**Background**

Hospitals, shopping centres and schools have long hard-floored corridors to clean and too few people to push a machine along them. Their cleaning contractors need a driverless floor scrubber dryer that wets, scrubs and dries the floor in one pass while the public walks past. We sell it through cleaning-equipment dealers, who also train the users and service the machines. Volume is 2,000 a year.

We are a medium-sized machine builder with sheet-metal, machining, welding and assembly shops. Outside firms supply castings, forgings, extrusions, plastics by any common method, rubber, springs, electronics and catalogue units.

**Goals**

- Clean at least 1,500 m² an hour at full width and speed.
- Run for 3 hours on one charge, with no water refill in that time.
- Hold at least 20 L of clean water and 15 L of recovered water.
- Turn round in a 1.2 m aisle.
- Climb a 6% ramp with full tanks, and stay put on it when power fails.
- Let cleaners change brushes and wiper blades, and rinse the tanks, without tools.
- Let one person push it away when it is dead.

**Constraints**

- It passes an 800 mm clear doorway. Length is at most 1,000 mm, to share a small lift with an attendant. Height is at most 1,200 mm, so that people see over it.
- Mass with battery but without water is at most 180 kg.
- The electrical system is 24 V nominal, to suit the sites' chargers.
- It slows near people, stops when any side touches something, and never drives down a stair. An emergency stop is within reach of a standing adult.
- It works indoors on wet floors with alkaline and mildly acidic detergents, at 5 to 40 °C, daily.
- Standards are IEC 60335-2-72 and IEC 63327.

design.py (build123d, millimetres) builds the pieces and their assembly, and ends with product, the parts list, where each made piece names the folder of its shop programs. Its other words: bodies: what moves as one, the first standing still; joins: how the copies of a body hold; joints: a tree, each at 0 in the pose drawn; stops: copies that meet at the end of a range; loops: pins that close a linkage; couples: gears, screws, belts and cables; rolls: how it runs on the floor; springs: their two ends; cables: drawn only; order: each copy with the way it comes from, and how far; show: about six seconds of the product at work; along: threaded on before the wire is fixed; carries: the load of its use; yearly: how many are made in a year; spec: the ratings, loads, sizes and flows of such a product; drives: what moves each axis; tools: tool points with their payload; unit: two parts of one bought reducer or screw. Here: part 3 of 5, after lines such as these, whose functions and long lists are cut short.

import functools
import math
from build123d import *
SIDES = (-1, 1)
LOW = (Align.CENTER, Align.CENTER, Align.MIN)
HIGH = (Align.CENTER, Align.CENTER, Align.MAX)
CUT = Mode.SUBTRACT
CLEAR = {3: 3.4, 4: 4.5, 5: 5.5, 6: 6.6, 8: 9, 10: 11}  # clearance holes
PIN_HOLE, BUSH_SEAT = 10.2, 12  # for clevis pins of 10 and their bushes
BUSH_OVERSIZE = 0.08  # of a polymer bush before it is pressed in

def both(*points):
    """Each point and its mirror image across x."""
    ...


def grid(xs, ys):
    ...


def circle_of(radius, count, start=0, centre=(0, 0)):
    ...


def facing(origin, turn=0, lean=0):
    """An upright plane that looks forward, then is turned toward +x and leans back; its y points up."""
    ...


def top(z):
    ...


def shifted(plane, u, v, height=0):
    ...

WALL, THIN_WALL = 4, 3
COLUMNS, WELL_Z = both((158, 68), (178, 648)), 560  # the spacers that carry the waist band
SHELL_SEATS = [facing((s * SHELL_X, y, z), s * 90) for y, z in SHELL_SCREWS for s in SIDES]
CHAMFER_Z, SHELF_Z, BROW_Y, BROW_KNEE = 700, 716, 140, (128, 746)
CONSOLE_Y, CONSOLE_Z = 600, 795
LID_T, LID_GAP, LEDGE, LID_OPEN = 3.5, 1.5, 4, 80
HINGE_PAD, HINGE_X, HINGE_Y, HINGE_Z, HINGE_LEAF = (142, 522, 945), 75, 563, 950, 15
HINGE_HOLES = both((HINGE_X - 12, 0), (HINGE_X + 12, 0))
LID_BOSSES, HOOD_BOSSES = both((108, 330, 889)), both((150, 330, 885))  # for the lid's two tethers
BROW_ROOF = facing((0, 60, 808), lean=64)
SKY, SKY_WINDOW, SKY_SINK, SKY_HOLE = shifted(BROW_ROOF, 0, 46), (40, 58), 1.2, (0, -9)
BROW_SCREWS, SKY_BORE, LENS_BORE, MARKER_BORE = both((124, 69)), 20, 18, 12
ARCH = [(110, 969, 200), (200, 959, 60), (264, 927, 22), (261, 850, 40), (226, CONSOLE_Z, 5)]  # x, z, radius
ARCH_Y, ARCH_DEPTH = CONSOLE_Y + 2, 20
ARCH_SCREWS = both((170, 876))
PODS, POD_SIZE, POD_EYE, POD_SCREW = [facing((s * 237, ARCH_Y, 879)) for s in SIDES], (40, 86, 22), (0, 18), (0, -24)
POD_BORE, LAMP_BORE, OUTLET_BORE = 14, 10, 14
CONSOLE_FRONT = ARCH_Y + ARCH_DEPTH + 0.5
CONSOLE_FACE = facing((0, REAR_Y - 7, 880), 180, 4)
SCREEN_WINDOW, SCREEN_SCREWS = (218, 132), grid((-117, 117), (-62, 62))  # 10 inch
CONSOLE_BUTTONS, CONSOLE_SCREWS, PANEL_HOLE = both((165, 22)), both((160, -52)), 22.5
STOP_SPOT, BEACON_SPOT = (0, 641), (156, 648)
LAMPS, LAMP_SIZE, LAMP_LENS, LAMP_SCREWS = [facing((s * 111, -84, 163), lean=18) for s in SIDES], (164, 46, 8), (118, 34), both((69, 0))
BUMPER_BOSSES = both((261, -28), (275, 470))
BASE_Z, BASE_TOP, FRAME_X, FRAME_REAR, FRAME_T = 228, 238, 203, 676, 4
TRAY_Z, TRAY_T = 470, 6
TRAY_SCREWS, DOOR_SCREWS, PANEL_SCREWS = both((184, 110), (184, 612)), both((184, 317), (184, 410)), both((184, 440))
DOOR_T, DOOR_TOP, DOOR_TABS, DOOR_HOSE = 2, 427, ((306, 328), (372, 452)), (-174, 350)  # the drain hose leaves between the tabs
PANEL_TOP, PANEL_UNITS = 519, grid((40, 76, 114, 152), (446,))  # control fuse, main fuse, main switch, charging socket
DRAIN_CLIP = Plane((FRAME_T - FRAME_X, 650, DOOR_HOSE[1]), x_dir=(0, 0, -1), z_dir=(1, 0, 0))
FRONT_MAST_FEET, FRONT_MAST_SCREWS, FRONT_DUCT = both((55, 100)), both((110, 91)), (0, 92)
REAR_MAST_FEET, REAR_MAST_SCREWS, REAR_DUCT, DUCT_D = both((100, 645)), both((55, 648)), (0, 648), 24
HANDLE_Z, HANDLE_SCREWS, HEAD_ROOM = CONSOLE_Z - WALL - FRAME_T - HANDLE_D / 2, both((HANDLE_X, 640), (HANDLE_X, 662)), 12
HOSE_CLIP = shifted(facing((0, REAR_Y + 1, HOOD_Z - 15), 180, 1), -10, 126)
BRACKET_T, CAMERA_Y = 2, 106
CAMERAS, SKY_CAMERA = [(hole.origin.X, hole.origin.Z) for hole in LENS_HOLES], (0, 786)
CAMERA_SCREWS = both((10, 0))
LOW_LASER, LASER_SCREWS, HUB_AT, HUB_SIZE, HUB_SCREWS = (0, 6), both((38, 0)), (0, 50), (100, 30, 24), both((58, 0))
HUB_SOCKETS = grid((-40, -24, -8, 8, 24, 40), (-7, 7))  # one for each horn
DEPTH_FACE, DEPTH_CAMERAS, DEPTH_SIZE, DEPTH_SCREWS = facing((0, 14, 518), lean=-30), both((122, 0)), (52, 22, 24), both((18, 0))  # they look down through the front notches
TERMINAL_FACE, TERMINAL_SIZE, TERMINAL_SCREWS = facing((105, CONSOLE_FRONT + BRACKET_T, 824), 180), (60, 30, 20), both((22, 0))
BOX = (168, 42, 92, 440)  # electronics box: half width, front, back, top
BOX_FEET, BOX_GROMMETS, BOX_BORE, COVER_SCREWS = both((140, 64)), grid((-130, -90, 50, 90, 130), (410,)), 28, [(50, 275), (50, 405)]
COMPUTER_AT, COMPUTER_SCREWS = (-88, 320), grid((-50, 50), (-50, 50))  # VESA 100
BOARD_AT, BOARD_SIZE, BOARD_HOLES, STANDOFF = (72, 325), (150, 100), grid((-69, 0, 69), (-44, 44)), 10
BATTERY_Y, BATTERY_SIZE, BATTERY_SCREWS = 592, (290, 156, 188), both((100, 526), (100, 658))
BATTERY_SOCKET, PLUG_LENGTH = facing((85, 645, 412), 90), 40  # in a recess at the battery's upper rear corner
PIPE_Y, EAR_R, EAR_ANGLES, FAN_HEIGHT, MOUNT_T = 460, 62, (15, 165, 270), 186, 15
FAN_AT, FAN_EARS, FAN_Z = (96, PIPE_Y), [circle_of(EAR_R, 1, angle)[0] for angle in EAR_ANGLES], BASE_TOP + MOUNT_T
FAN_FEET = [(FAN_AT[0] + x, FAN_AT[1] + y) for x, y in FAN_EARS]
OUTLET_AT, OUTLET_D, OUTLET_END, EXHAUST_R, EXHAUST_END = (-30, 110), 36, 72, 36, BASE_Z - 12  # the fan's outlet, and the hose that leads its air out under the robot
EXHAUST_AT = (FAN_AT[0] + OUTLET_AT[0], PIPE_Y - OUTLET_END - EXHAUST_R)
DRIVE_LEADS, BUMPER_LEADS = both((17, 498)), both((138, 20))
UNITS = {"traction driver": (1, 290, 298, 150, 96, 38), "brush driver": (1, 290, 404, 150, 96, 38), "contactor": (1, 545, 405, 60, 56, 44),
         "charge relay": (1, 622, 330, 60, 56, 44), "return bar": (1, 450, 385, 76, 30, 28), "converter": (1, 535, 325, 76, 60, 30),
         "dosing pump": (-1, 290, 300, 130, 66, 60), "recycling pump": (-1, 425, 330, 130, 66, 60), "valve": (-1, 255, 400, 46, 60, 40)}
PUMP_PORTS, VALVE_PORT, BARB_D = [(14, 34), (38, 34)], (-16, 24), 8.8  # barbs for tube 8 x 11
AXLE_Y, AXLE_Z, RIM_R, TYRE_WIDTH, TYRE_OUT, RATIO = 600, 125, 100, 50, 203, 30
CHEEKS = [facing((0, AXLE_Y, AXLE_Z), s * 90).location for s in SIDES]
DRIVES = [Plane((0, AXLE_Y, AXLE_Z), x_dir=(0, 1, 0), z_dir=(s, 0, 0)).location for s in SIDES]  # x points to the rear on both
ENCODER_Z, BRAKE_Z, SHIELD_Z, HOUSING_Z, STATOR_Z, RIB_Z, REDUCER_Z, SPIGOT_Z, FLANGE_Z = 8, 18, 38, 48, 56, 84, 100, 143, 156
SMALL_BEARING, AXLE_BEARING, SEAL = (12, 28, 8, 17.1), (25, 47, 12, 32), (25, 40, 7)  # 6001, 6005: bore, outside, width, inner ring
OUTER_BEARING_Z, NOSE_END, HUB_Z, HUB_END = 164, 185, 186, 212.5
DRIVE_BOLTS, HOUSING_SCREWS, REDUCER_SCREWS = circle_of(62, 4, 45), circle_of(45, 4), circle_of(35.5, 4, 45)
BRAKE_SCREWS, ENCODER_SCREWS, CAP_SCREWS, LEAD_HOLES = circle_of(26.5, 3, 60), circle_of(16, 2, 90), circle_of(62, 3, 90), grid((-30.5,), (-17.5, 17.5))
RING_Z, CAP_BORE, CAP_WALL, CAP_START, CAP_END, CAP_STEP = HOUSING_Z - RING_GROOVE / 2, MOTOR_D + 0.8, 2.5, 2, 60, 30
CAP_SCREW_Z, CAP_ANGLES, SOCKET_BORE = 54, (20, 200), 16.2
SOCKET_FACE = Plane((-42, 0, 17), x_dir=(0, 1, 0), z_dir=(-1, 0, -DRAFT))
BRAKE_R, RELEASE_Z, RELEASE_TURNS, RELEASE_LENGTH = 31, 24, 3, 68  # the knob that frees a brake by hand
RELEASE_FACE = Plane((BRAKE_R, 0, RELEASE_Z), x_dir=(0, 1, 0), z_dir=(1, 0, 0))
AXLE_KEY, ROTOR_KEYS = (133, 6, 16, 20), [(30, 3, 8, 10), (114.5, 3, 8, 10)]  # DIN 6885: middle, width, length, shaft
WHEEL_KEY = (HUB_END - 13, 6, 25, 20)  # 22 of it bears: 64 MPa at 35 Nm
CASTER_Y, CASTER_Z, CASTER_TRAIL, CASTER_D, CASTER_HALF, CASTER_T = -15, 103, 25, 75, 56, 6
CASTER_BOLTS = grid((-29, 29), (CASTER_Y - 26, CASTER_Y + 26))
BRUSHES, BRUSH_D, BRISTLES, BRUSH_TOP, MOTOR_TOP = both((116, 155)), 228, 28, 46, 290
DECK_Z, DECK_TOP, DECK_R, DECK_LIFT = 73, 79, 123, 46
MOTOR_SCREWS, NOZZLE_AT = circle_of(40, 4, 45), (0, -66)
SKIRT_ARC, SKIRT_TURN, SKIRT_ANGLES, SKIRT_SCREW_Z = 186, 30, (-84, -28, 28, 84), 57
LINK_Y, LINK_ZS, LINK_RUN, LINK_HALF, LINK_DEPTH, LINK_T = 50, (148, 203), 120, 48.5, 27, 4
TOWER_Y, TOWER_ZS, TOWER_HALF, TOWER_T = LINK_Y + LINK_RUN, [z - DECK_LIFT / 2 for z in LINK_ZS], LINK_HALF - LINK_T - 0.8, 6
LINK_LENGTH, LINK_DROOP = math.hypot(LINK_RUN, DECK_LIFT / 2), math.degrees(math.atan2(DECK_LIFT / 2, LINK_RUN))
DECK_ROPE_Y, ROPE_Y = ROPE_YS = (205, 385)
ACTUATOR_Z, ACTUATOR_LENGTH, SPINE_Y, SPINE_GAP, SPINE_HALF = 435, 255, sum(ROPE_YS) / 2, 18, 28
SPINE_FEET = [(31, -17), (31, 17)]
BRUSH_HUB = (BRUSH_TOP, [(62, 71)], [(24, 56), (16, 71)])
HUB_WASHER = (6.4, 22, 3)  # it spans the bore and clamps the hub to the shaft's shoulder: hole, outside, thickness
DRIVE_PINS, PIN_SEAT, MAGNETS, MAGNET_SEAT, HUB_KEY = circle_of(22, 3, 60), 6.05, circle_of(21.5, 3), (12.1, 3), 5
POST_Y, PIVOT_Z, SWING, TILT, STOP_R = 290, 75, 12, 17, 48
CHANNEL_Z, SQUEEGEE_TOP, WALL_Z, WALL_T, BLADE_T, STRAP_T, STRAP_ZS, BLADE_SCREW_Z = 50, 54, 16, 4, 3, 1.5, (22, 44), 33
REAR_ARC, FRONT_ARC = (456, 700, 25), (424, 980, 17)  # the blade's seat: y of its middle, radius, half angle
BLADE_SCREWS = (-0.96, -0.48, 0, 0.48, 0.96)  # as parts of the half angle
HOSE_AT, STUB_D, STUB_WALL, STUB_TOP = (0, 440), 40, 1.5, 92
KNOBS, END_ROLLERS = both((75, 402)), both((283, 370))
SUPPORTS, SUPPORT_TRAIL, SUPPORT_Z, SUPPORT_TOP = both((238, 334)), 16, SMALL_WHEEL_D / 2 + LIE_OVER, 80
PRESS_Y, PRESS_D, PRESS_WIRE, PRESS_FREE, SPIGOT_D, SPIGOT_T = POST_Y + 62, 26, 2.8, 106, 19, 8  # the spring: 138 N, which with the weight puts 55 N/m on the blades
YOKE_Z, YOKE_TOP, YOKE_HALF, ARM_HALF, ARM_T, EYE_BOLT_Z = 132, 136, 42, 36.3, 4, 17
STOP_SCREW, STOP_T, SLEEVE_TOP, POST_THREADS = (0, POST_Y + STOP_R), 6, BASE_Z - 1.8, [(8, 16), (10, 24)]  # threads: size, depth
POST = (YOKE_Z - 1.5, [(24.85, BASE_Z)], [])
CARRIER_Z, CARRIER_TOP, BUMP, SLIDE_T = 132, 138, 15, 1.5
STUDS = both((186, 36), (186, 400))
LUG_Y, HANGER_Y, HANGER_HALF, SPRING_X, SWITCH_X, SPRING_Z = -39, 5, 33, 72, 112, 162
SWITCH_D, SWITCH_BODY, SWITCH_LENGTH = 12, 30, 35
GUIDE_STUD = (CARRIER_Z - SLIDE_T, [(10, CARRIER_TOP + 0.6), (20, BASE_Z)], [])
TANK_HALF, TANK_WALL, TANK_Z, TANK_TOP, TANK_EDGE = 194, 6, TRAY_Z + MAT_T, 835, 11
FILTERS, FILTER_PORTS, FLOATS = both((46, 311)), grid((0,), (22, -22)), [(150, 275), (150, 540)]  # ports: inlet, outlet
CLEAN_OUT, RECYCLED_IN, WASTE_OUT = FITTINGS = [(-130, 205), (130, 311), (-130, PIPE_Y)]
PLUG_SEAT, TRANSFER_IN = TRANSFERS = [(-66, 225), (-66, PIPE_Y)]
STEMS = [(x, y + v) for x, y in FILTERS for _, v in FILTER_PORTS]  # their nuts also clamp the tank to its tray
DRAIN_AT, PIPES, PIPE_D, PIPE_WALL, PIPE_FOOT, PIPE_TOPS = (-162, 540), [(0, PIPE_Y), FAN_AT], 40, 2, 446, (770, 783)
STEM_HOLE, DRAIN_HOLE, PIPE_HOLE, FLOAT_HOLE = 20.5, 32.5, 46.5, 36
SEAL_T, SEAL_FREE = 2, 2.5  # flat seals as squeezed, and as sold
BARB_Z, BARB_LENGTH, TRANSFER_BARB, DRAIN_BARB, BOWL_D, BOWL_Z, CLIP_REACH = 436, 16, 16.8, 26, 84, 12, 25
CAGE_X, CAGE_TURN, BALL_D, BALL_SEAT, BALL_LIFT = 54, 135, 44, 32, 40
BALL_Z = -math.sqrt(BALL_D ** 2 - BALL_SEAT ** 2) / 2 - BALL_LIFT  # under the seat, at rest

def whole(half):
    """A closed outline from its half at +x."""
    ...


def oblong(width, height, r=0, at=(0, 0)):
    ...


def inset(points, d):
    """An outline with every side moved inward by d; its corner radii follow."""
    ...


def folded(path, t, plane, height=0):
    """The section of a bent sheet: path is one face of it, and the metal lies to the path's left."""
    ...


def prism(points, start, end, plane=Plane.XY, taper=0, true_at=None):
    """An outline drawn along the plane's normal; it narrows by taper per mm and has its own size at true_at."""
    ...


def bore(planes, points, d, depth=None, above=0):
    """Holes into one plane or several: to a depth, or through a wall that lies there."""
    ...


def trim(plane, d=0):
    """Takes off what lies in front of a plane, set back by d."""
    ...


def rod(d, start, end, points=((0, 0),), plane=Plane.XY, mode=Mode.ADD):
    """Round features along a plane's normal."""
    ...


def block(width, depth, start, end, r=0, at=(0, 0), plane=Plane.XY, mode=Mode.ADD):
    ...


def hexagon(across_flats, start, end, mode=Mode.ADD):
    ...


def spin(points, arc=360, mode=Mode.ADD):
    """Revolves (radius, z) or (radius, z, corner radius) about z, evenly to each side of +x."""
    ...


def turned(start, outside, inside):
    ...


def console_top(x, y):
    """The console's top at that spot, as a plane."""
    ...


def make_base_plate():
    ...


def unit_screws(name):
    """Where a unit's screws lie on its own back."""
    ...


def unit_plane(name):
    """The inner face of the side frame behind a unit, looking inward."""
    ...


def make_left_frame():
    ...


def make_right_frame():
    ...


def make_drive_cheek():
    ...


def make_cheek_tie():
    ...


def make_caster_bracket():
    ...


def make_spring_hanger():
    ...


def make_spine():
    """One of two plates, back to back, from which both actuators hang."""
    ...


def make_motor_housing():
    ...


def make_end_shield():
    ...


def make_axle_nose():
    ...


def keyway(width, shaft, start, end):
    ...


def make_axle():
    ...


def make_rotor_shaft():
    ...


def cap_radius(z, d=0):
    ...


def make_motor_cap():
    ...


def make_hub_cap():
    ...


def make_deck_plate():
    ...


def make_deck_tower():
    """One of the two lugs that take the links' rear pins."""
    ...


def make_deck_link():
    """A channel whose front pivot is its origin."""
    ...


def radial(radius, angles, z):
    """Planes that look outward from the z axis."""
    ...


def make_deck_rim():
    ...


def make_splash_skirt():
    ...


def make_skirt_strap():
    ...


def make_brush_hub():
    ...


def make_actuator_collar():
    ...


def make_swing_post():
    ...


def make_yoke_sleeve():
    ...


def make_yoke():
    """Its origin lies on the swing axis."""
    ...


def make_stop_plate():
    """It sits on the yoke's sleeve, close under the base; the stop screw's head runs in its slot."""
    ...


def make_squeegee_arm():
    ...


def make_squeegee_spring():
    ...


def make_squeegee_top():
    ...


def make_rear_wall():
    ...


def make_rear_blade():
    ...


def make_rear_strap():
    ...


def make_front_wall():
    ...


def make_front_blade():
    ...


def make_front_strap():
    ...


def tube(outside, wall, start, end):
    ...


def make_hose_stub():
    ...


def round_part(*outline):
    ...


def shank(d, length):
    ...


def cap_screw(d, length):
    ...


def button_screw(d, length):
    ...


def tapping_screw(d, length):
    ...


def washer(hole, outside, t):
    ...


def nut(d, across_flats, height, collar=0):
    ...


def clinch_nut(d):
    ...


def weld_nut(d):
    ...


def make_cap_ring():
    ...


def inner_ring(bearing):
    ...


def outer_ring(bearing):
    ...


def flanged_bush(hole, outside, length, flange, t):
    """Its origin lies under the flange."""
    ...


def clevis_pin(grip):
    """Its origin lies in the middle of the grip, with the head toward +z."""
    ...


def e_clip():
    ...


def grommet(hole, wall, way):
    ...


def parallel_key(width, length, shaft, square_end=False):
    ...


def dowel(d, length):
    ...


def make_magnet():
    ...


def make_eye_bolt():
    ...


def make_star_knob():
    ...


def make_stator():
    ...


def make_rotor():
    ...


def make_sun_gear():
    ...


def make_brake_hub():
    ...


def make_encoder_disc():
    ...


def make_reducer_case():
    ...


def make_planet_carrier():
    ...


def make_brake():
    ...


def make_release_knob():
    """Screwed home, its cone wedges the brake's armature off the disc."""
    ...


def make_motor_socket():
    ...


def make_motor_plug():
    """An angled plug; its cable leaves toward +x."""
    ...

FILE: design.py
def make_encoder():
    with BuildPart() as encoder:
        spin([(0, ENCODER_Z), (21, ENCODER_Z, 1), (21, BRAKE_Z), (12, BRAKE_Z), (12, ENCODER_Z + 1.5), (0, ENCODER_Z + 1.5)])
        rod(CLEAR[3], ENCODER_Z, BRAKE_Z, ENCODER_SCREWS, mode=CUT)
    return encoder.part


def make_wheel_centre():
    back = TYRE_OUT - TYRE_WIDTH
    with BuildPart() as wheel:
        spin([(10, HUB_Z), (22, HUB_Z), (24, TYRE_OUT - 9, 3), (RIM_R - 10, TYRE_OUT - 9, 4), (RIM_R - 8, back), (RIM_R, back), (RIM_R, TYRE_OUT), (20, TYRE_OUT), (20, HUB_END), (10, HUB_END)])
        keyway(6, 20, HUB_Z, HUB_END)
        bore(top(TYRE_OUT), CAP_SCREWS, 4, 9)
    return wheel.part


def make_tyre():
    return round_part((RIM_R, TYRE_OUT - TYRE_WIDTH), (AXLE_Z, TYRE_OUT - TYRE_WIDTH, 8), (AXLE_Z, TYRE_OUT, 8), (RIM_R, TYRE_OUT))


def make_caster_plate():
    with BuildPart() as plate:
        spin([(0, 81), (9, 81), (9, 83.8), (6, 83.8), (6, 92), (26, 92), (26, CASTER_Z - 4), (0, CASTER_Z - 4)])
        block(76, 70, CASTER_Z - 4, CASTER_Z, 6)
        bore(shifted(top(CASTER_Z), 0, -CASTER_Y), CASTER_BOLTS, CLEAR[6], 4)
    return plate.part


def make_caster_fork():
    axle = (CASTER_TRAIL, CASTER_D / 2)
    leg = [(-18, 88, 0), (18, 88, 0), (axle[0] + 16, axle[1] - 12, 10), (axle[0] - 12, axle[1] - 12, 10)]
    with BuildPart() as fork:
        spin([(6.1, 84), (28, 84), (28, 92, 2), (6.1, 92)])
        add([prism(leg, s * 16.3, s * 19.5, Plane.YZ) for s in SIDES])
        rod(10, -22, 22, [axle], Plane.YZ)
    return fork.part


def make_caster_wheel():
    return round_part((5.05, -16), (14, -16), (14, -13), (CASTER_D / 2, -13, 6), (CASTER_D / 2, 13, 6), (14, 13), (14, 16), (5.05, 16))


def make_brush_motor():
    with BuildPart() as case:
        spin([(11.1, DECK_Z), (20, DECK_Z), (20, DECK_TOP), (48, DECK_TOP), (48, 128, 4), (40, 137), (40, 268), (41.5, 268), (41.5, MOTOR_TOP, 6), (0, MOTOR_TOP), (0, 100), (11.1, 100)])
        rod(6, DECK_TOP, DECK_TOP + 12, MOTOR_SCREWS, mode=CUT)
    return case.part


def make_brush_shaft():
    (_, floor), (d, crown) = BRUSH_HUB[2]
    with BuildPart() as shaft:
        turned(floor + 0.5, [(d - 0.02, crown), (22, 100)], [])
        block(5, 4.98, floor + 2, crown - 1, at=(d / 2 - 0.5, 0))  # its key, DIN 6885 5 x 5
        rod(6, floor, floor + 17, mode=CUT)
    return shaft.part


def make_brush_block():
    r, crown, channel = BRUSH_D / 2, BRUSH_TOP - 2, -NOZZLE_AT[1]
    with BuildPart() as disc:
        spin([(12, BRISTLES), (r, BRISTLES), (r, crown - 8, 2), (channel + 14, crown), (channel + 6, crown), (channel + 4, crown - 8), (channel - 4, crown - 8), (channel - 6, crown), (12, crown)])
        rod(6, BRISTLES, crown, circle_of(channel, 8), mode=CUT)
        bore(top(crown), DRIVE_PINS, 6.4, 8)
    return disc.part


def make_brush_keeper():
    with BuildPart() as keeper:
        spin([(12, BRUSH_TOP - 2), (31, BRUSH_TOP - 2), (31, BRUSH_TOP), (12, BRUSH_TOP)])
        bore(top(BRUSH_TOP), DRIVE_PINS, 6.4)
    return keeper.part


def make_bristles():
    with BuildPart() as bristles:
        spin([(72, 0), (BRUSH_D / 2, 0), (BRUSH_D / 2 - 4, BRISTLES), (72, BRISTLES)])
        with PolarLocations(93, 18):
            Box(46, 4, BRISTLES - 3, align=LOW, mode=CUT)
    return bristles.part


def make_nozzle():
    with BuildPart() as nozzle:
        spin([(2, -8), (5, -8), (5, 0), (4, 6), (4, 14), (4.5, 14), (3.5, 20), (2, 20)])
        hexagon(14, 0, 6)
        rod(4, 0, 6, mode=CUT)
    return nozzle.part


def make_actuator():
    """It hangs from its origin; the motor lies beside the tube."""
    with BuildPart() as case:
        add(prism([(-12, -18, 0), (12, -18, 0), (12, 12, 11), (-12, 12, 11)], -8.7, 8.7, Plane.YZ))
        block(40, 81, -60, -18, 16, (0, -20.5))
        rod(32, -185, -60)
        rod(38, -140, -60, [(0, -41)])
        rod(20.1, -185, -62, mode=CUT)
        rod(PIN_HOLE, -9, 9, plane=Plane.YZ, mode=CUT)
    return case.part


def make_actuator_rod():
    with BuildPart() as ram:
        rod(20, 12 - ACTUATOR_LENGTH, -110)
        add(prism([(-8, 14 - ACTUATOR_LENGTH, 0), (-11, -11 - ACTUATOR_LENGTH, 9), (11, -11 - ACTUATOR_LENGTH, 9), (8, 14 - ACTUATOR_LENGTH, 0)], -5.5, 5.5, Plane.YZ))
        rod(PIN_HOLE, -9, 9, [(0, -ACTUATOR_LENGTH)], Plane.YZ, CUT)
    return ram.part


# ======== Bought units inside the frame

def make_battery():
    """A sealed pack without bare poles."""
    length, width, height = BATTERY_SIZE
    socket = Plane(Pos(0, -BATTERY_Y, -BASE_TOP) * BATTERY_SOCKET.location)
    with BuildPart() as battery:
        block(length, width, 0, height, 8)
        block(60, 40, 0, length, 0, (5, 8), socket, CUT)
        block(30, 14, -15, 0, 2, plane=socket, mode=CUT)
        block(100, 24, -width / 2, 18 - width / 2, 8, (0, 120), Plane.XZ, CUT)  # the grip
        rod(8, 0, 14, [(x, y - BATTERY_Y) for x, y in BATTERY_SCREWS], mode=CUT)
    return battery.part


def make_battery_plug():
    with BuildPart() as plug:
        block(36, 20, 0, PLUG_LENGTH, 3)
        block(30.04, 14.04, -14, 0, 2)
    return plug.part


def finned_case(length, height, depth, screws):
    with BuildPart() as case:
        block(length, height, 0, depth, 4)
        with Locations((0, 0, depth)), GridLocations(10, 1, int(length // 10) - 2, 1):
            Box(6, height, 8, align=HIGH, mode=CUT)
        rod(4, 0, 9, screws, mode=CUT)
    return case.part


def finned_unit(name):
    return finned_case(*UNITS[name][3:], unit_screws(name))


def unit_foot(name):
    block(*UNITS[name][3:5], 0, 9, 4)
    rod(4, 0, 9, unit_screws(name), mode=CUT)


def make_contactor():
    with BuildPart() as contactor:
        unit_foot("contactor")
        block(26, 50, 9, UNITS["contactor"][5], 6)
        rod(10, 25, 33, [(0, -18), (0, -36)], Plane.XZ.reverse())
    return contactor.part


def make_return_bar():
    with BuildPart() as bar:
        unit_foot("return bar")
        block(44, 24, 9, UNITS["return bar"][5], 4)
    return bar.part


def make_pump():
    with BuildPart() as pump:
        unit_foot("dosing pump")
        rod(46, -62, 14, [(0, 34)], Plane.YZ)
        block(44, 58, 9, UNITS["dosing pump"][5], 8, (26, 0))
        rod(BARB_D, -29, -44, PUMP_PORTS, Plane.XZ)
    return pump.part


def make_valve():
    with BuildPart() as valve:
        unit_foot("valve")
        block(16, 22, 9, 34, 3, (0, -16))
        block(16, 30, 12, UNITS["valve"][5], 3, (0, 10))
        rod(BARB_D, -24, 24, [VALVE_PORT], Plane.YZ)
    return valve.part


def make_fan():
    with BuildPart() as fan:
        spin([(0, 0), (37, 0), (37, 80), (52, 84, 3), (52, 138, 6), (PIPE_D / 2, 144, 2), (PIPE_D / 2, FAN_HEIGHT, 1), (17, FAN_HEIGHT), (17, 116), (0, 116)])
        with Locations([Rot(0, 0, angle) for angle in EAR_ANGLES]):
            add(prism(oblong(EAR_R, 18, 9, (EAR_R / 2 + 9, 0)), 0, 4))
        rod(CLEAR[6], 0, 4, FAN_EARS, mode=CUT)
        rod(OUTLET_D, 10, OUTLET_END, [OUTLET_AT], Plane.XZ)
        rod(OUTLET_D - 6, 46, OUTLET_END, [OUTLET_AT], Plane.XZ, CUT)
    return fan.part


def make_exhaust_hose():
    """Its origin lies in the end of the fan's outlet, which stretches it by 1."""
    with BuildPart() as hose:
        with BuildLine(Plane.YZ) as path:
            FilletPolyline((18, 0), (-EXHAUST_R, 0), (-EXHAUST_R, EXHAUST_END - FAN_Z - OUTLET_AT[1]), radius=EXHAUST_R)
        with BuildSketch(facing((0, 18, 0))):
            Circle(OUTLET_D / 2 + 2.5)
            Circle(OUTLET_D / 2 - 0.5, mode=CUT)
        sweep(path=path.line)
    return hose.part


def hose_cuff(start):
    """Drawn as sold; the pipe stretches it by 2."""
    with BuildPart() as cuff:
        add(tube(PIPE_D + 7.8, 5, start, start + 45))
        chamfer(cuff.edges().filter_by(GeomType.CIRCLE).group_by(SortBy.RADIUS)[0], 2)
    return cuff.part


def make_rubber_mount():
    return round_part(*shank(6, 8), (10, 0), (10, MOUNT_T), (3, MOUNT_T), (3, MOUNT_T - 8), (0, MOUNT_T - 8))


def make_low_scanner():
    """It hangs head down through the base plate."""
    with BuildPart() as scanner:
        block(88, 20, 0, 3, 6)
        block(56, 56, 0, 28, 8)
        spin([(0, -26), (21, -26, 3), (24, 0), (0, 0)])
        bore(top(3), LASER_SCREWS, CLEAR[4])
    return scanner.part


def make_sonar_hub():
    length, width, height = HUB_SIZE
    with BuildPart() as hub:
        block(2 * HUB_SCREWS[1][0] + 14, 18, 0, 3, 5)
        block(length, width, 0, height, 4)
        rod(9, height, height + 6, HUB_SOCKETS)
        bore(top(3), HUB_SCREWS, CLEAR[4])
    return hub.part


def make_console_terminal():
    length, width, height = TERMINAL_SIZE
    with BuildPart() as terminal:
        block(length, width, 0, height, 3)
        rod(4, 0, 9, TERMINAL_SCREWS, mode=CUT)
    return terminal.part


def make_bumper_switch():
    """Its origin lies in its sensing face."""
    r = SWITCH_D / 2
    return round_part((0, 0), (r - 0.8, 0), (r, 0.8), (r, SWITCH_BODY), (3, SWITCH_BODY), (3, SWITCH_LENGTH), (0, SWITCH_LENGTH))


def panel_neck(depth):
    """The M22 neck and body of a unit in a 22.5 hole."""
    return [(0, -depth), (9.5, -depth), (9.5, -14), (11, -14), (11, 0)]


def make_fuse_holder():
    return round_part(*panel_neck(50), (14, 0), (14, 4), (12, 4), (11.5, 16, 2), (0, 16))


def make_main_switch():
    with BuildPart() as switch:
        spin(panel_neck(34) + [(19, 0), (18, 8, 2), (0, 8)])
        block(8, 38, 8, 22, 3)
    return switch.part


def make_charge_socket():
    with BuildPart() as socket:
        spin(panel_neck(30) + [(16, 0), (15.5, 9), (16, 9), (16, 13, 2), (0, 13)])
        block(12, 8, 0, 12, 2, (0, 17))
    return socket.part


# ======== Bought parts of the tank

def barb_outline(way, barb, end):
    """From the bore round the tip of a barb that points down."""
    return [(way / 2, end), (barb / 2 - 0.3, end), (barb / 2, end + 2), (barb / 2, end + BARB_LENGTH)]


def tank_fitting(way, barb, hole=STEM_HOLE, flange=32, mouth=16):
    """It is spin-welded to the tank from outside; z = 0 lies on the tank's underside."""
    r, end = hole / 2 - 0.05, BARB_Z - TANK_Z
    return round_part(*barb_outline(way, barb, end), (r, end + BARB_LENGTH + 2), (r, -4), (flange / 2, -4), (flange / 2, 0), (r, 0), (r, TANK_WALL, 0.5),
                      (mouth / 2, TANK_WALL), (mouth / 2, -6), (way / 2, -6))


def make_pipe_flange():
    """A sleeve that is spin-welded to the tank and fused to its standpipe."""
    r, way = PIPE_HOLE / 2 - 0.05, PIPE_D / 2 + 0.02
    return round_part((way, -4), (27, -4), (27, 0), (r, 0), (r, 30, 1), (way, 30))


def make_strainer():
    with BuildPart() as strainer:
        spin([(5, -10), (8, -10), (8, 0), (20, 0), (20, 50, 4), (0, 50), (0, 48), (18, 48), (18, 3), (5, 3)])
        with Locations((0, 0, 8)), PolarLocations(19, 12):
            Box(6, 2, 34, align=LOW, mode=CUT)
    return strainer.part


def make_transfer_plug():
    return round_part((0, -9), (7, -9), (8.5, -7), (8.5, 0), (15, 0), (15, 5, 2), (5, 6, 2), (5, 220), (13, 224, 2), (13, 232, 3), (0, 232))


def make_float_sensor():
    """It hangs from a grommet in the tank's roof."""
    return round_part((0, -340), (7, -340), (7, -336), (4, -336), (4, -334), (14, -334, 6), (14, -306, 6), (4, -306), (4, -14), (14, -14), (15, -12), (15, 0), (19, 0), (19, 4, 1), (0, 4))


def make_filter_head():
    """Two stems keep it from turning. The inlet opens under the cartridge's rim into the bowl; the outlet comes from the spigot in its core."""
    r, face, end, outlet = BOWL_D / 2, BOWL_Z + 16, BARB_Z - FLOOR_Z, FILTER_PORTS[1]
    with BuildPart() as head:
        spin([(0, 0), (r - 3, 0), (r + 1, 8), (r + 1, BOWL_Z), (r - 3, BOWL_Z), (r - 3, face), (16, face), (16, face + 4), (13, face + 4), (13, face + 14, 1), (0, face + 14)])
        rod(31, 0, SEAL_T, FILTER_PORTS, mode=CUT)
        rod(20, end + BARB_LENGTH, SEAL_T, FILTER_PORTS)
        rod(BARB_D, end, end + BARB_LENGTH, FILTER_PORTS)
        rod(6, end, face, FILTER_PORTS[:1], mode=CUT)
        rod(6, end, BOWL_Z + 3, [outlet], mode=CUT)
        rod(8, 0, 4 - outlet[1], [(0, BOWL_Z)], Plane.XZ, CUT)
        rod(12, BOWL_Z - 5, face + 14, mode=CUT)
    return head.part


def make_filter_bowl():
    r = BOWL_D / 2
    with BuildPart() as bowl:
        spin([(r - 3, BOWL_Z), (r, BOWL_Z), (r, 30), (r - 2, 286, 28), (0, 286), (0, 283), (r - 5, 283, 25), (r - 3, 30)])
        with Locations((0, 0, 200)), PolarLocations(r - 2.2, 8):
            Box(4, 4, 56, align=LOW)
        hexagon(24, 286, 298)  # a socket wrench turns it from above
    return bowl.part


def make_cartridge():
    """A pleated 10 inch cartridge."""
    foot = BOWL_Z + 20
    with BuildPart() as cartridge:
        spin([(13, foot), (31, foot), (31, foot + 244, 3), (0, foot + 244), (0, foot + 236), (13, foot + 236)])
        with Locations((0, 0, foot + 8)), PolarLocations(29, 16):
            Box(10, 4, 228, align=LOW, mode=CUT)
    return cartridge.part


def make_inlet_elbow():
    """It sits on the suction pipe and points to -x."""
    with BuildPart() as elbow:
        spin([(0, 46), (24, 46, 12), (24, -20), (0, -20)])
        rod(PIPE_D, 0, -48, [(0, 22)], Plane.YZ)
        rod(PIPE_D - 6, 0, -48, [(0, 22)], Plane.YZ, CUT)
        rod(PIPE_D - 4, 0, 39, mode=CUT)
        rod(PIPE_D - 0.04, -20, 0, mode=CUT)
    return elbow.part


def make_filter_bag():
    side = oblong(56, 192, 20, (-58, -44))
    with BuildPart() as bag:
        add(prism(side, -40, 40, Plane.XZ))
        add(prism(inset(side, 1), -39, 39, Plane.XZ), mode=CUT)
        rod(PIPE_D - 1, -25, -40, [(0, 22)], Plane.YZ, CUT)
    return bag.part

def make_float_valve():
    """A return bend on the air pipe. Its mouth looks down into a cage, where the ball rises against it."""
    cage, floor, r = [(CAGE_X, 0)], BALL_Z - BALL_D / 2, BALL_D / 2 + 0.3
    with BuildPart() as valve:
        block(CAGE_X + 50, 50, 0, 30, 25, (CAGE_X / 2, 0))
        rod(PIPE_D + 6, -12, 0)
        rod(2 * r + 5, floor - 3, 0, cage)
        block(CAGE_X + 44, 44, 2, 28, 22, (CAGE_X / 2, 0), mode=CUT)
        rod(PIPE_D - 0.04, -12, 0, mode=CUT)
        rod(PIPE_D - 2 * PIPE_WALL, 0, 2, mode=CUT)
        rod(BALL_SEAT, 0, 2, cage, mode=CUT)
        rod(2 * r, floor, 0, cage, mode=CUT)
        with Locations((CAGE_X, 0, floor + 2)), PolarLocations(r, 4, 45):
            Box(16, 26, -floor - 4, align=LOW, mode=CUT)
    return valve.part


def make_float_ball():
    with BuildPart() as ball:
        Sphere(BALL_D / 2)
    return ball.part


def make_hose_clip():
    with BuildPart() as clip:
        block(16, 20, 0, CLIP_REACH - 14)
        rod(38, -10, 10, [(0, CLIP_REACH)], Plane.XZ)
        rod(32, -10, 10, [(0, CLIP_REACH)], Plane.XZ, CUT)
        block(26, 20, CLIP_REACH, CLIP_REACH + 20, mode=CUT)
        rod(5, 0, CLIP_REACH - 17, mode=CUT)
    return clip.part


def make_drain_cap():
    return round_part((0, -35), (16, -35, 1), (16, 14), (20, 14), (20, 38, 3), (0, 38))


# ======== Bought parts that show

def make_headlight():
    with BuildPart() as lamp:
        block(*LAMP_SIZE[:2], 0, LAMP_SIZE[2], 8)
        chamfer(lamp.faces().sort_by(Axis.Z)[-1].edges(), 2)
        block(*LAMP_LENS, 3, LAMP_SIZE[2], 6, mode=CUT)
        rod(LAMP_BORE - 1, -12, 0)  # its plug
        bore(top(LAMP_SIZE[2]), LAMP_SCREWS, CLEAR[4])
    return lamp.part


def make_headlight_lens():
    with BuildPart() as lens:
        block(*LAMP_LENS, 3, LAMP_SIZE[2] + 1, 6)
        with Locations((0, 0, LAMP_SIZE[2] - 14)), GridLocations(36, 1, 3, 1):  # one dome for each diode
            Sphere(18, arc_size1=55, align=Align.NONE)
    return lens.part


def make_horn():
    return round_part((0, -18), (11, -18), (12, -17), (12, 0), (15, 0), (14.5, 3, 1), (11.5, 3), (7, -4), (0, -4))


def make_nose_sensor():
    return round_part((0, -32), (9, -32), (9, 0), (13, 0), (12.5, 3, 1), (8, 3), (7, 1), (0, 1))


def make_pod_sensor():
    return round_part((0, -16), (6.9, -16, 1), (6.9, 0), (9.5, 0), (9, 2, 0.8), (6, 2), (5.5, 0.5), (0, 0.5))


def make_side_marker():
    with BuildPart() as marker:
        add(prism(oblong(38, 40, 5), 0, 2.5, taper=0.6))
        rod(MARKER_BORE - 0.2, -12, 0)
    return marker.part


def make_camera():
    with BuildPart() as camera:
        block(30, 30, 0, 20, 3)
        spin([(0, 20), (7, 20), (7, 38, 1), (4.5, 38), (4, 37), (0, 37)])
        rod(3, 0, 7, CAMERA_SCREWS, mode=CUT)
    return camera.part


def make_sky_camera():
    with BuildPart() as camera:
        block(30, 30, 0, 24, 3)
        rod(14, -15, -29, [(0, 12)], Plane.XZ)
        rod(3, 0, 7, CAMERA_SCREWS, mode=CUT)
    return camera.part


def make_depth_camera():
    length, width, height = DEPTH_SIZE
    with BuildPart() as camera:
        block(length, width, 0, height, 5)
        rod(9, height - 1.5, height, [(-16, 0), (0, 0), (16, 0)], mode=CUT)
        rod(3, 0, 7, DEPTH_SCREWS, mode=CUT)
    return camera.part


def make_sky_glass():
    with BuildPart() as glass:
        add(prism(inset(oblong(*SKY_WINDOW, 4), 0.2), -SKY_SINK, 0))
    return glass.part


def make_light_strip():
    with BuildPart() as strip:
        add(prism(inset(whole(ARCH), 8), -ARCH_Y - THIN_WALL - 2, -ARCH_Y - THIN_WALL, Plane.XZ))
        add(prism(inset(whole(ARCH), 16), -CONSOLE_FRONT, -ARCH_Y, Plane.XZ), mode=CUT)
        trim(top(912).reverse())
    return strip.part


def make_screen():
    width, height = SCREEN_WINDOW
    with BuildPart() as screen:
        block(width + 28, height + 14, -16, 0, 4)
        block(width - 2, height - 3, 0, THIN_WALL - 0.5, 4)
        bore(Plane.XY, SCREEN_SCREWS, 3, 8)
    return screen.part


def make_stop_collar():
    return round_part(*panel_neck(40), (22, 0), (22, 3, 1), (14, 4), (14, 12), (0, 12))


def make_stop_button():
    return round_part((0, 12), (10, 12), (10, 19), (20, 21, 1.5), (20, 32, 7), (0, 33))


def make_beacon_base():
    with BuildPart() as base:
        spin(panel_neck(22) + [(29, 0), (28, 9, 2), (0, 9)])
        extrude(folded([(-26, 4), (-26, 44), (26, 44), (38, 18), (26, 4)], 3, Plane.XZ, -5), 10)  # its guard
    return base.part


def make_beacon_lens():
    return round_part((0, 9), (25, 9), (23.5, 36, 11), (0, 36))


def make_mode_button():
    return round_part(*panel_neck(28), (14.5, 0), (14, 5, 1.5), (10, 5), (10, 4), (0, 4))


def make_key_switch():
    with BuildPart() as switch:
        spin(panel_neck(28) + [(14.5, 0), (14, 8, 1.5), (0, 8)])
        block(2.5, 18, 8, 26, 1)
    return switch.part


def hinge_leaf(way):
    """A leaf that points along way * y from the pin, which lies along x."""
    floor = HINGE_PAD[2] - HINGE_Z
    block(38, 19, floor, floor + 4, 3, (0, way * (HINGE_LEAF - 0.5)))
    rod(4, floor, floor + 4, [(x - HINGE_X, way * HINGE_LEAF) for x, _ in HINGE_HOLES[1::2]], mode=CUT)


def make_fixed_leaf():
    c, s = math.cos(math.radians(LID_OPEN)), math.sin(math.radians(LID_OPEN))
    fin = [(0, -4, 0), (9, -4, 0), (-12 * c + 3, 12 * s, 1), (-12 * c - s, 12 * s - c, 0), (-s, -c, 0)]  # the lid's stop
    with BuildPart() as leaf:
        hinge_leaf(1)
        for side in SIDES:
            rod(9, side * 6.1, side * 16, plane=Plane.YZ)
            add(prism(fin, side * 6.1, side * 9.5, Plane.YZ))
        rod(4, -7, 7, plane=Plane.YZ)
    return leaf.part


def make_lid_leaf():
    with BuildPart() as leaf:
        hinge_leaf(-1)
        rod(9, -6, 6, plane=Plane.YZ)
        block(12, 7, -4.5, -1, at=(0, -3.5))
        rod(4, -7, 7, plane=Plane.YZ, mode=CUT)
    return leaf.part

# ======== Where the pieces stand. Of a pair, the first copy is the one at -x.

def seats(planes, points=((0, 0),), height=0, flip=False):
    return [plane.location * Pos(u, v, height) * Rot(180 * flip, 0, 0) for plane in (planes if isinstance(planes, list) else [planes]) for u, v in points]


def at_z(z, points=((0, 0),), flip=False):
    return seats(top(z), points, flip=flip)


def within(frames, places=(Location(),)):
    return [frame * place for frame in frames for place in places]


def flanks(half, y, z):
    """Two seats that look outward along x."""
    return seats([facing((s * half, y, z), s * 90) for s in SIDES])


def blade_seat(arc):
    return Pos(0, arc[0] - arc[1]) * Rot(0, 0, 90)


def blade_screws(arc, off):
    return within([blade_seat(arc)], seats(radial(arc[1] + off, [arc[2] * k for k in BLADE_SCREWS], BLADE_SCREW_Z), flip=off < 0))


def copies(piece, places):
    return [place * piece for place in places]


RELEASE_SEAT, CAP_SEATS = RELEASE_FACE.offset(cap_radius(RELEASE_Z) - BRAKE_R), radial(cap_radius(CAP_SCREW_Z + 3), CAP_ANGLES, CAP_SCREW_Z)
SOCKETS, RELEASES = (within(DRIVES, seats(face)) for face in (SOCKET_FACE, RELEASE_FACE))
MOTOR_PLUGS = [socket * Rot(0, 0, 90 - 90 * s) for s, socket in zip(SIDES, SOCKETS)]
DISCS = at_z(0, BRUSHES)
SKIRTS = [disc * Rot(0, 0, 90 - s * (90 + SKIRT_TURN)) for s, disc in zip(SIDES, DISCS)]
LINKS = [Pos(0, LINK_Y, z) * Rot(-LINK_DROOP, 0, 0) for z in LINK_ZS]
ACTUATORS = [Pos(0, y, ACTUATOR_Z) for y in ROPE_YS]
SUPPORT_AXLES = [(x, y + SUPPORT_TRAIL, SUPPORT_Z) for x, y in SUPPORTS]
SPIGOTS = at_z(SQUEEGEE_TOP + ARM_T, [(0, PRESS_Y)]) + at_z(YOKE_Z, [(0, PRESS_Y)], True)
HINGES = at_z(HINGE_Z, both((HINGE_X, HINGE_Y)))
HANGER_FACE, DOOR_FACE, CAMERA_WEB = facing((0, HANGER_Y, SPRING_Z)), facing((0, FRAME_REAR + DOOR_T, 0)), facing((0, CAMERA_Y, 0))
BOX_BACK = facing((0, BOX[2], 0))
BOARD_FACE = shifted(BOX_BACK, *BOARD_AT, STANDOFF)
FLOOR_Z, HUB_FLOOR, SONAR_HUB = TANK_Z + TANK_WALL, BRUSH_HUB[2][0][1], shifted(top(TRAY_Z + BRACKET_T), *HUB_AT)
FILTER_SEATS = [Pos(*spot, FLOOR_Z) * Rot(0, 0, 180 * k) for k, spot in enumerate(FILTERS)]  # the coarse one, the fine one
FLOAT_VALVE = Pos(*PIPES[1], PIPE_TOPS[1]) * Rot(0, 0, CAGE_TURN)
FLOAT_BALL = FLOAT_VALVE * Pos(CAGE_X, 0, BALL_Z)
OUTLET = Pos(EXHAUST_AT[0], PIPE_Y - OUTLET_END, FAN_Z + OUTLET_AT[1])
CUFF_Z = PIPE_FOOT - 26
CUFF_CLAMPS = [Pos(*spot, z) * Rot(0, 0, 90) for spot, z in ((FAN_AT, CUFF_Z + 10), (FAN_AT, PIPE_FOOT + 9), (PIPES[0], PIPE_FOOT + 9))]
TANK_BARBS = {spot: Plane((*spot, BARB_Z), x_dir=(1, 0, 0), z_dir=(0, 0, -1)) for spot in FITTINGS + STEMS + TRANSFERS + [DRAIN_AT]}  # each lies in a barb's tip
PUMP_BARBS = [Plane(unit_plane(pump).from_local_coords((u, 44, w)), x_dir=(1, 0, 0), z_dir=(0, 0, 1)) for pump in ("dosing pump", "recycling pump") for u, w in PUMP_PORTS]
VALVE_BARBS = [Plane(unit_plane("valve").from_local_coords((s * 24, *VALVE_PORT)), x_dir=(1, 0, 0), z_dir=(0, s, 0)) for s in (1, -1)]
EAR_CLAMPS = seats([*PUMP_BARBS, *VALVE_BARBS, *(TANK_BARBS[spot] for spot in FITTINGS + STEMS)], height=-6)
DUCTS = [(FRONT_DUCT, TRAY_Z), (REAR_DUCT, TRAY_Z + FRAME_T), (FRONT_DUCT, SHELF_Z), (REAR_DUCT, CONSOLE_Z + BRACKET_T)]
STOP_FACE, BEACON_FACE = console_top(*STOP_SPOT), console_top(*BEACON_SPOT)
PANEL_NUTS = (seats([STOP_FACE, BEACON_FACE], height=-THIN_WALL, flip=True)
              + seats(CONSOLE_FACE, CONSOLE_BUTTONS, -THIN_WALL, True) + seats(DOOR_FACE, PANEL_UNITS, DOOR_T))
PANEL_SEATS = seats(DOOR_FACE, PANEL_UNITS, flip=True)
EYE_BOLTS = [Pos(0, DECK_ROPE_Y, DECK_TOP), Pos(0, ROPE_Y, SQUEEGEE_TOP + ARM_T)]
LOCK_NUTS = at_z(DECK_Z, [(0, DECK_ROPE_Y)], True) + at_z(SQUEEGEE_TOP, [(0, ROPE_Y)], True) + at_z(CHANNEL_Z, END_ROLLERS, True)
LARGE_CLINCH_NUTS = [seat for z, spots in ((TRAY_Z - TRAY_T, TRAY_SCREWS), (SHELF_Z - WALL, FRONT_MAST_SCREWS), (CONSOLE_Z - WALL, REAR_MAST_SCREWS)) for seat in at_z(z - FRAME_T, spots, True)]
SMALL_CLINCH_NUTS = within([seat for y, z in COVER_SCREWS for seat in flanks(BOX[0] - BRACKET_T, y, z)], at_z(0, flip=True)) + seats(BROW_ROOF, BROW_SCREWS, -THIN_WALL - BRACKET_T, True)
TETHER_EYES = [Pos(spot) * Rot(180, 0, 0) for spot in HOOD_BOSSES + LID_BOSSES]
PINS = {"Link pin": (2 * CASTER_HALF + 1, grid((LINK_Y,), LINK_ZS)), "Deck pin": (2 * LINK_HALF + 3, grid((TOWER_Y,), TOWER_ZS)),
        "Arm pin": (2 * YOKE_HALF + 1, [(POST_Y, PIVOT_Z)]), "Actuator pin": (SPINE_GAP + 2 * FRAME_T + 1, grid(ROPE_YS, (ACTUATOR_Z,)))}  # grip, (y, z)
CAP, BUTTON, TAPPING = "ISO4762", "ISO7380", "TAPPING"
SCREWS = {  # head, thread, length, seats. Machine screws are A2-70; those of drives, caster, deck, squeegee, fan and bumper have a locking patch
    "Drive bolt": (CAP, 8, 20, within(DRIVES, at_z(FLANGE_Z, DRIVE_BOLTS))),
    "Nose screw": (CAP, 5, 20, within(DRIVES, at_z(FLANGE_Z, HOUSING_SCREWS))),
    "Reducer screw": (CAP, 4, 20, within(DRIVES, at_z(FLANGE_Z, REDUCER_SCREWS))),
    "Shield screw": (CAP, 5, 20, within(DRIVES, at_z(SHIELD_Z, HOUSING_SCREWS, True))),
    "Motor cap screw": (BUTTON, 3, 8, within(DRIVES, seats(CAP_SEATS))),
    "Brake screw": (CAP, 4, 30, within(DRIVES, at_z(BRAKE_Z, BRAKE_SCREWS, True))),
    "Encoder screw": (BUTTON, 3, 16, within(DRIVES, at_z(ENCODER_Z, ENCODER_SCREWS, True))),
    "Wheel screw": (BUTTON, 8, 16, within(DRIVES, at_z(HUB_END + 4.5))),
    "Hub cap screw": (BUTTON, 4, 10, within(DRIVES, at_z(TYRE_OUT + THIN_WALL, CAP_SCREWS))),
    "Caster screw": (CAP, 6, 10, at_z(CASTER_Z - 4, CASTER_BOLTS, True)),
    "Brush motor screw": (CAP, 6, 16, within(DISCS, at_z(DECK_Z, MOTOR_SCREWS, True))),
    "Brush hub screw": (CAP, 6, 12, at_z(HUB_FLOOR - HUB_WASHER[2] - 1.8, BRUSHES, True)),
    "Skirt screw": (BUTTON, 4, 8, within(SKIRTS, seats(radial(DECK_R + 3.5, SKIRT_ANGLES, SKIRT_SCREW_Z)))),
    "Spine screw": (CAP, 6, 12, at_z(BASE_TOP + FRAME_T, [(x, SPINE_Y + y) for x, y in both(*SPINE_FEET)])),
    "Post screw": (CAP, 10, 30, at_z(BASE_TOP, [(0, POST_Y)])),
    "Yoke screw": (CAP, 8, 16, at_z(POST[0] - 4.5, [(0, POST_Y)], True)),
    "Stop screw": (CAP, 8, 10, at_z(BASE_Z, [STOP_SCREW], True)),
    "Spigot screw": (BUTTON, 6, 12, within(SPIGOTS, at_z(SPIGOT_T))),
    "Stud screw": (CAP, 8, 20, at_z(BASE_TOP, STUDS)),
    "Carrier screw": (BUTTON, 6, 12, at_z(GUIDE_STUD[0] - 1.6, STUDS, True)),
    "Bumper screw": (TAPPING, 4.2, 16, at_z(CARRIER_Z, BUMPER_BOSSES, True)),
    "Headlight screw": (BUTTON, 4, 20, seats(LAMPS, LAMP_SCREWS, LAMP_SIZE[2])),
    "Battery screw": (CAP, 8, 20, at_z(BASE_Z, BATTERY_SCREWS, True)),
    "Unit screw": (BUTTON, 4, 12, [seat for name in UNITS for seat in seats(unit_plane(name), unit_screws(name), -FRAME_T, True)]),
    "Fan screw": (CAP, 6, 10, at_z(FAN_Z + 4, FAN_FEET)),
    "Box screw": (CAP, 5, 16, at_z(BASE_Z, BOX_FEET, True)),
    "Cover screw": (BUTTON, 4, 8, [seat for y, z in COVER_SCREWS for seat in flanks(BOX[0] + BRACKET_T, y, z)]),
    "Computer screw": (BUTTON, 4, 8, seats(shifted(BOX_BACK, *COMPUTER_AT), COMPUTER_SCREWS, flip=True)),
    "Board screw": (BUTTON, 3, 6, seats(BOARD_FACE, BOARD_HOLES, 1.6)),
    "Scanner screw": (BUTTON, 4, 8, seats(shifted(top(BASE_TOP), *LOW_LASER), LASER_SCREWS, 3)),
    "Hub screw": (BUTTON, 4, 10, seats(SONAR_HUB, HUB_SCREWS, 3)),
    "Depth screw": (BUTTON, 3, 8, seats([shifted(DEPTH_FACE, *spot) for spot in DEPTH_CAMERAS], DEPTH_SCREWS, -BRACKET_T, True)),
    "Terminal screw": (BUTTON, 4, 8, seats(TERMINAL_FACE, TERMINAL_SCREWS, -BRACKET_T, True)),
    "Panel screw": (BUTTON, 4, 6, seats(DOOR_FACE, PANEL_SCREWS, flip=True)),
    "Door screw": (BUTTON, 4, 6, seats(DOOR_FACE, DOOR_SCREWS, flip=True)),
    "Shell screw": (BUTTON, 4, 10, seats(SHELL_SEATS)),
    "Tray screw": (CAP, 6, 16, at_z(TRAY_Z, TRAY_SCREWS)),
    "Band screw": (BUTTON, 5, 12, at_z(WELL_Z + WALL, COLUMNS)),
    "Mast screw": (CAP, 6, 10, at_z(TRAY_Z + FRAME_T, FRONT_MAST_FEET + REAR_MAST_FEET)),
    "Hood screw": (CAP, 6, 16, at_z(SHELF_Z + BRACKET_T, FRONT_MAST_SCREWS) + at_z(CONSOLE_Z + BRACKET_T, REAR_MAST_SCREWS)),
    "Handle screw": (CAP, 6, 25, at_z(CONSOLE_Z - WALL, HANDLE_SCREWS)),
    "Tether screw": (TAPPING, 4.2, 9.5, within(TETHER_EYES, at_z(1))),
    "Hinge screw": (BUTTON, 4, 8, seats([Plane((0, HINGE_Y + HINGE_LEAF, HINGE_PAD[2] - WALL)), Plane((0, HINGE_Y - HINGE_LEAF, HINGE_PAD[2] - LID_T))], HINGE_HOLES, flip=True)),
    "Clip screw": (BUTTON, 5, 10, seats(HOSE_CLIP, height=-WALL - 0.05, flip=True) + seats(DRAIN_CLIP, height=-FRAME_T, flip=True)),
    "Camera screw": (BUTTON, 3, 8, seats([shifted(CAMERA_WEB, *spot) for spot in (*CAMERAS, SKY_CAMERA)], CAMERA_SCREWS, -BRACKET_T, True)),
    "Brow screw": (BUTTON, 4, 8, seats(BROW_ROOF, BROW_SCREWS)),
    "Pod screw": (TAPPING, 3.5, 13, seats(PODS, [POD_SCREW], -THIN_WALL, True)),
    "Arch screw": (TAPPING, 4.2, 13, seats(facing((0, CONSOLE_FRONT + BRACKET_T, 0)), ARCH_SCREWS, flip=True)),
    "Screen screw": (BUTTON, 3, 8, seats(CONSOLE_FACE, SCREEN_SCREWS)),
    "Console screw": (BUTTON, 5, 10, seats(CONSOLE_FACE, CONSOLE_SCREWS))}


def screws(name):
    head, d, length, places = SCREWS[name]
    return copies({CAP: cap_screw, BUTTON: button_screw, TAPPING: tapping_screw}[head](d, length), places)


def pins(name):
    grip, spots = PINS[name]
    return copies(clevis_pin(grip), seats(Plane.YZ, spots))


if __name__ == "__main__":
    assembly = Compound(children=[
        Location() * make_base_plate(),  # Base plate-1
        Location() * make_left_frame(),  # Left frame-1
        Location() * make_right_frame(),  # Right frame-1
        *copies(make_drive_cheek(), CHEEKS),  # Drive cheek
        Location() * make_cheek_tie(),  # Cheek tie-1
        Location() * make_caster_bracket(),  # Caster bracket-1
        *copies(make_spring_hanger(), [Pos(s * (SPRING_X + SWITCH_X) / 2, HANGER_Y + 2) * Rot(0, 0, 90 - 90 * s) for s in SIDES]),  # Spring hanger
        *copies(make_actuator_collar(), at_z(0, grid((0,), ROPE_YS))),  # Actuator collar
        *copies(clinch_nut(6), LARGE_CLINCH_NUTS),  # Large clinch nut
        *copies(clinch_nut(4), SMALL_CLINCH_NUTS),  # Small clinch nut
        *copies(grommet(18, BASE_TOP - BASE_Z, 14), at_z(BASE_Z, DRIVE_LEADS + BUMPER_LEADS)),  # Base grommet
        *copies(make_spine(), [Pos(0, SPINE_Y) * Rot(0, 0, 90 - 90 * s) for s in SIDES]),  # Spine
        *screws("Spine screw"),  # Spine screw

        *copies(make_motor_housing(), DRIVES),  # Motor housing
        *copies(make_end_shield(), DRIVES),  # End shield
        *copies(make_axle_nose(), DRIVES),  # Axle nose
        *copies(make_motor_cap(), DRIVES),  # Motor cap
        *copies(make_cap_ring(), within(DRIVES, at_z(RING_Z))),  # Cap ring
        *copies(make_motor_socket(), SOCKETS),  # Motor socket
        *copies(washer(16, 20, 3), within(SOCKETS, at_z(-CAP_WALL, flip=True))),  # Socket nut
        *copies(make_motor_plug(), MOTOR_PLUGS),  # Motor plug
        *copies(flanged_bush(7.6, OUTLET_BORE + 0.6, 4, 18, 2), within(DRIVES, seats(RELEASE_SEAT))),  # Motor grommet
        *copies(make_release_knob(), RELEASES),  # Release knob
        *copies(make_stator(), DRIVES),  # Stator
        *copies(make_rotor(), DRIVES),  # Rotor
        *copies(make_rotor_shaft(), DRIVES),  # Rotor shaft
        *copies(inner_ring(SMALL_BEARING), within(DRIVES, at_z(SHIELD_Z + 2) + at_z(REDUCER_Z))),  # Rotor bearing inner ring
        *copies(outer_ring(SMALL_BEARING), within(DRIVES, at_z(SHIELD_Z + 2) + at_z(REDUCER_Z))),  # Rotor bearing outer ring
        *copies(make_reducer_case(), DRIVES),  # Reducer case
        *copies(make_sun_gear(), DRIVES),  # Sun gear
        *copies(make_planet_carrier(), DRIVES),  # Planet carrier
        *copies(make_brake(), DRIVES),  # Brake
        *copies(make_brake_hub(), DRIVES),  # Brake hub
        *copies(make_encoder(), DRIVES),  # Encoder
        *copies(make_encoder_disc(), DRIVES),  # Encoder disc
        *copies(make_axle(), DRIVES),  # Axle
        *copies(parallel_key(*AXLE_KEY[1:]), within(DRIVES, at_z(AXLE_KEY[0]))),  # Axle key
        *copies(parallel_key(*WHEEL_KEY[1:], True), within(DRIVES, at_z(WHEEL_KEY[0]))),  # Wheel key
        *copies(parallel_key(*ROTOR_KEYS[0][1:]), within(DRIVES, [Pos(0, 0, key[0]) for key in ROTOR_KEYS])),  # Rotor key
        *copies(inner_ring(AXLE_BEARING), within(DRIVES, at_z(SPIGOT_Z) + at_z(OUTER_BEARING_Z))),  # Axle bearing inner ring
        *copies(outer_ring(AXLE_BEARING), within(DRIVES, at_z(SPIGOT_Z) + at_z(OUTER_BEARING_Z))),  # Axle bearing outer ring
        *copies(washer(SEAL[0], SEAL[1] + 0.25, SEAL[2]), within(DRIVES, at_z(NOSE_END - SEAL[2] - 0.5))),  # Axle seal
        *copies(make_wheel_centre(), DRIVES),  # Wheel centre
        *copies(make_tyre(), DRIVES),  # Tyre
        *copies(washer(8.4, 35, 2), within(DRIVES, at_z(HUB_END)) + at_z(POST[0], [(0, POST_Y)], True)),  # End washer
        *copies(washer(8.7, 13.5, 2.5), within(DRIVES, at_z(HUB_END + 2)) + at_z(POST[0] - 2, [(0, POST_Y)], True)),  # Large lock washer
        *copies(make_hub_cap(), DRIVES),  # Hub cap
        *screws("Drive bolt"),  # Drive bolt
        *screws("Nose screw"),  # Nose screw
        *screws("Reducer screw"),  # Reducer screw
        *screws("Shield screw"),  # Shield screw
        *screws("Motor cap screw"),  # Motor cap screw
        *screws("Brake screw"),  # Brake screw
        *screws("Encoder screw"),  # Encoder screw
        *screws("Wheel screw"),  # Wheel screw
        *screws("Hub cap screw"),  # Hub cap screw
        Pos(0, CASTER_Y) * make_caster_plate(),  # Caster plate-1
        Pos(0, CASTER_Y) * make_caster_fork(),  # Caster fork-1
        Pos(0, CASTER_Y + CASTER_TRAIL, CASTER_D / 2) * Rot(0, 90, 0) * make_caster_wheel(),  # Caster wheel-1
        *screws("Caster screw"),  # Caster screw

        Location() * make_deck_plate(),  # Deck plate-1
        *copies(make_deck_tower(), at_z(0, both((TOWER_HALF - TOWER_T / 2, TOWER_Y)))),  # Deck tower
        *copies(make_deck_rim(), SKIRTS),  # Deck rim
        *copies(make_splash_skirt(), SKIRTS),  # Splash skirt
        *copies(make_skirt_strap(), SKIRTS),  # Skirt strap
        *screws("Skirt screw"),  # Skirt screw
        *copies(make_brush_motor(), DISCS),  # Brush motor
        *copies(make_brush_shaft(), DISCS),  # Brush shaft
        *screws("Brush motor screw"),  # Brush motor screw
        *copies(make_nozzle(), within(DISCS, at_z(DECK_TOP, [NOZZLE_AT]))),  # Nozzle
        *copies(make_brush_hub(), DISCS),  # Brush hub
        *copies(dowel(6, 20), within(DISCS, at_z(BRUSH_TOP - 8, DRIVE_PINS))),  # Drive pin
        *copies(make_magnet(), within(DISCS, at_z(BRUSH_TOP, MAGNETS))),  # Brush magnet
        *copies(washer(*HUB_WASHER), at_z(HUB_FLOOR, BRUSHES, True)),  # Hub washer
        *copies(washer(6.5, 10.8, 1.8), at_z(HUB_FLOOR - HUB_WASHER[2], BRUSHES, True)),  # Small lock washer
        *screws("Brush hub screw"),  # Brush hub screw
        *copies(make_brush_block(), DISCS),  # Brush block
        *copies(make_brush_keeper(), DISCS),  # Brush keeper
        *copies(make_bristles(), DISCS),  # Bristles
        *copies(make_deck_link(), LINKS),  # Deck link
        *copies(flanged_bush(10.04, BUSH_SEAT + BUSH_OVERSIZE, LINK_T, 18, 1), within(LINKS, flanks(LINK_HALF, 0, 0) + flanks(LINK_HALF, LINK_LENGTH, 0)) + flanks(ARM_HALF, POST_Y, PIVOT_Z)),  # Pivot bush
        *pins("Link pin"),  # Link pin
        *pins("Deck pin"),  # Deck pin
        *pins("Arm pin"),  # Arm pin
        *pins("Actuator pin"),  # Actuator pin
        *copies(e_clip(), [seat for grip, spots in PINS.values() for seat in seats(Plane.YZ, spots, -grip / 2 - 1.02)]),  # Pin clip
        *copies(make_actuator(), ACTUATORS),  # Actuator
        *copies(make_actuator_rod(), ACTUATORS),  # Actuator rod

        Pos(0, POST_Y) * make_swing_post(),  # Swing post-1
        Pos(0, POST_Y) * make_yoke(),  # Yoke-1
        Pos(0, POST_Y) * make_yoke_sleeve(),  # Yoke sleeve-1
        Pos(0, POST_Y) * make_stop_plate(),  # Stop plate-1
        *copies(flanged_bush(25.04, 28 + BUSH_OVERSIZE, 19.5, 35, 1.5), at_z(YOKE_Z, [(0, POST_Y)], True) + at_z(SLEEVE_TOP, [(0, POST_Y)])),  # Yoke bush
        *screws("Stop screw"),  # Stop screw
        *screws("Post screw"),  # Post screw
        *screws("Yoke screw"),  # Yoke screw
        Location() * make_squeegee_arm(),  # Squeegee arm-1
        *copies(washer(6.4, SPIGOT_D, SPIGOT_T), SPIGOTS),  # Spring spigot
        *screws("Spigot screw"),  # Spigot screw
        SPIGOTS[0] * make_squeegee_spring(),  # Squeegee spring-1
        *copies(make_eye_bolt(), EYE_BOLTS),  # Eye bolt
        *copies(nut(6, 10, 5.2, 1.8), LOCK_NUTS),  # Lock nut
        *copies(make_star_knob(), at_z(SQUEEGEE_TOP + ARM_T, KNOBS)),  # Star knob
        Location() * make_squeegee_top(),  # Squeegee top-1
        *copies(weld_nut(8), at_z(CHANNEL_Z, KNOBS, True)),  # Knob nut
        Pos(*HOSE_AT) * make_hose_stub(),  # Hose stub-1
        *copies(hose_cuff(0), at_z(STUB_TOP - 28, [HOSE_AT]) + at_z(CUFF_Z, PIPES[:1])),  # Hose cuff
        blade_seat(REAR_ARC) * make_rear_wall(),  # Rear wall-1
        blade_seat(REAR_ARC) * make_rear_blade(),  # Rear blade-1
        blade_seat(REAR_ARC) * make_rear_strap(),  # Rear strap-1
        blade_seat(FRONT_ARC) * make_front_wall(),  # Front wall-1
        blade_seat(FRONT_ARC) * make_front_blade(),  # Front blade-1
        blade_seat(FRONT_ARC) * make_front_strap(),  # Front strap-1
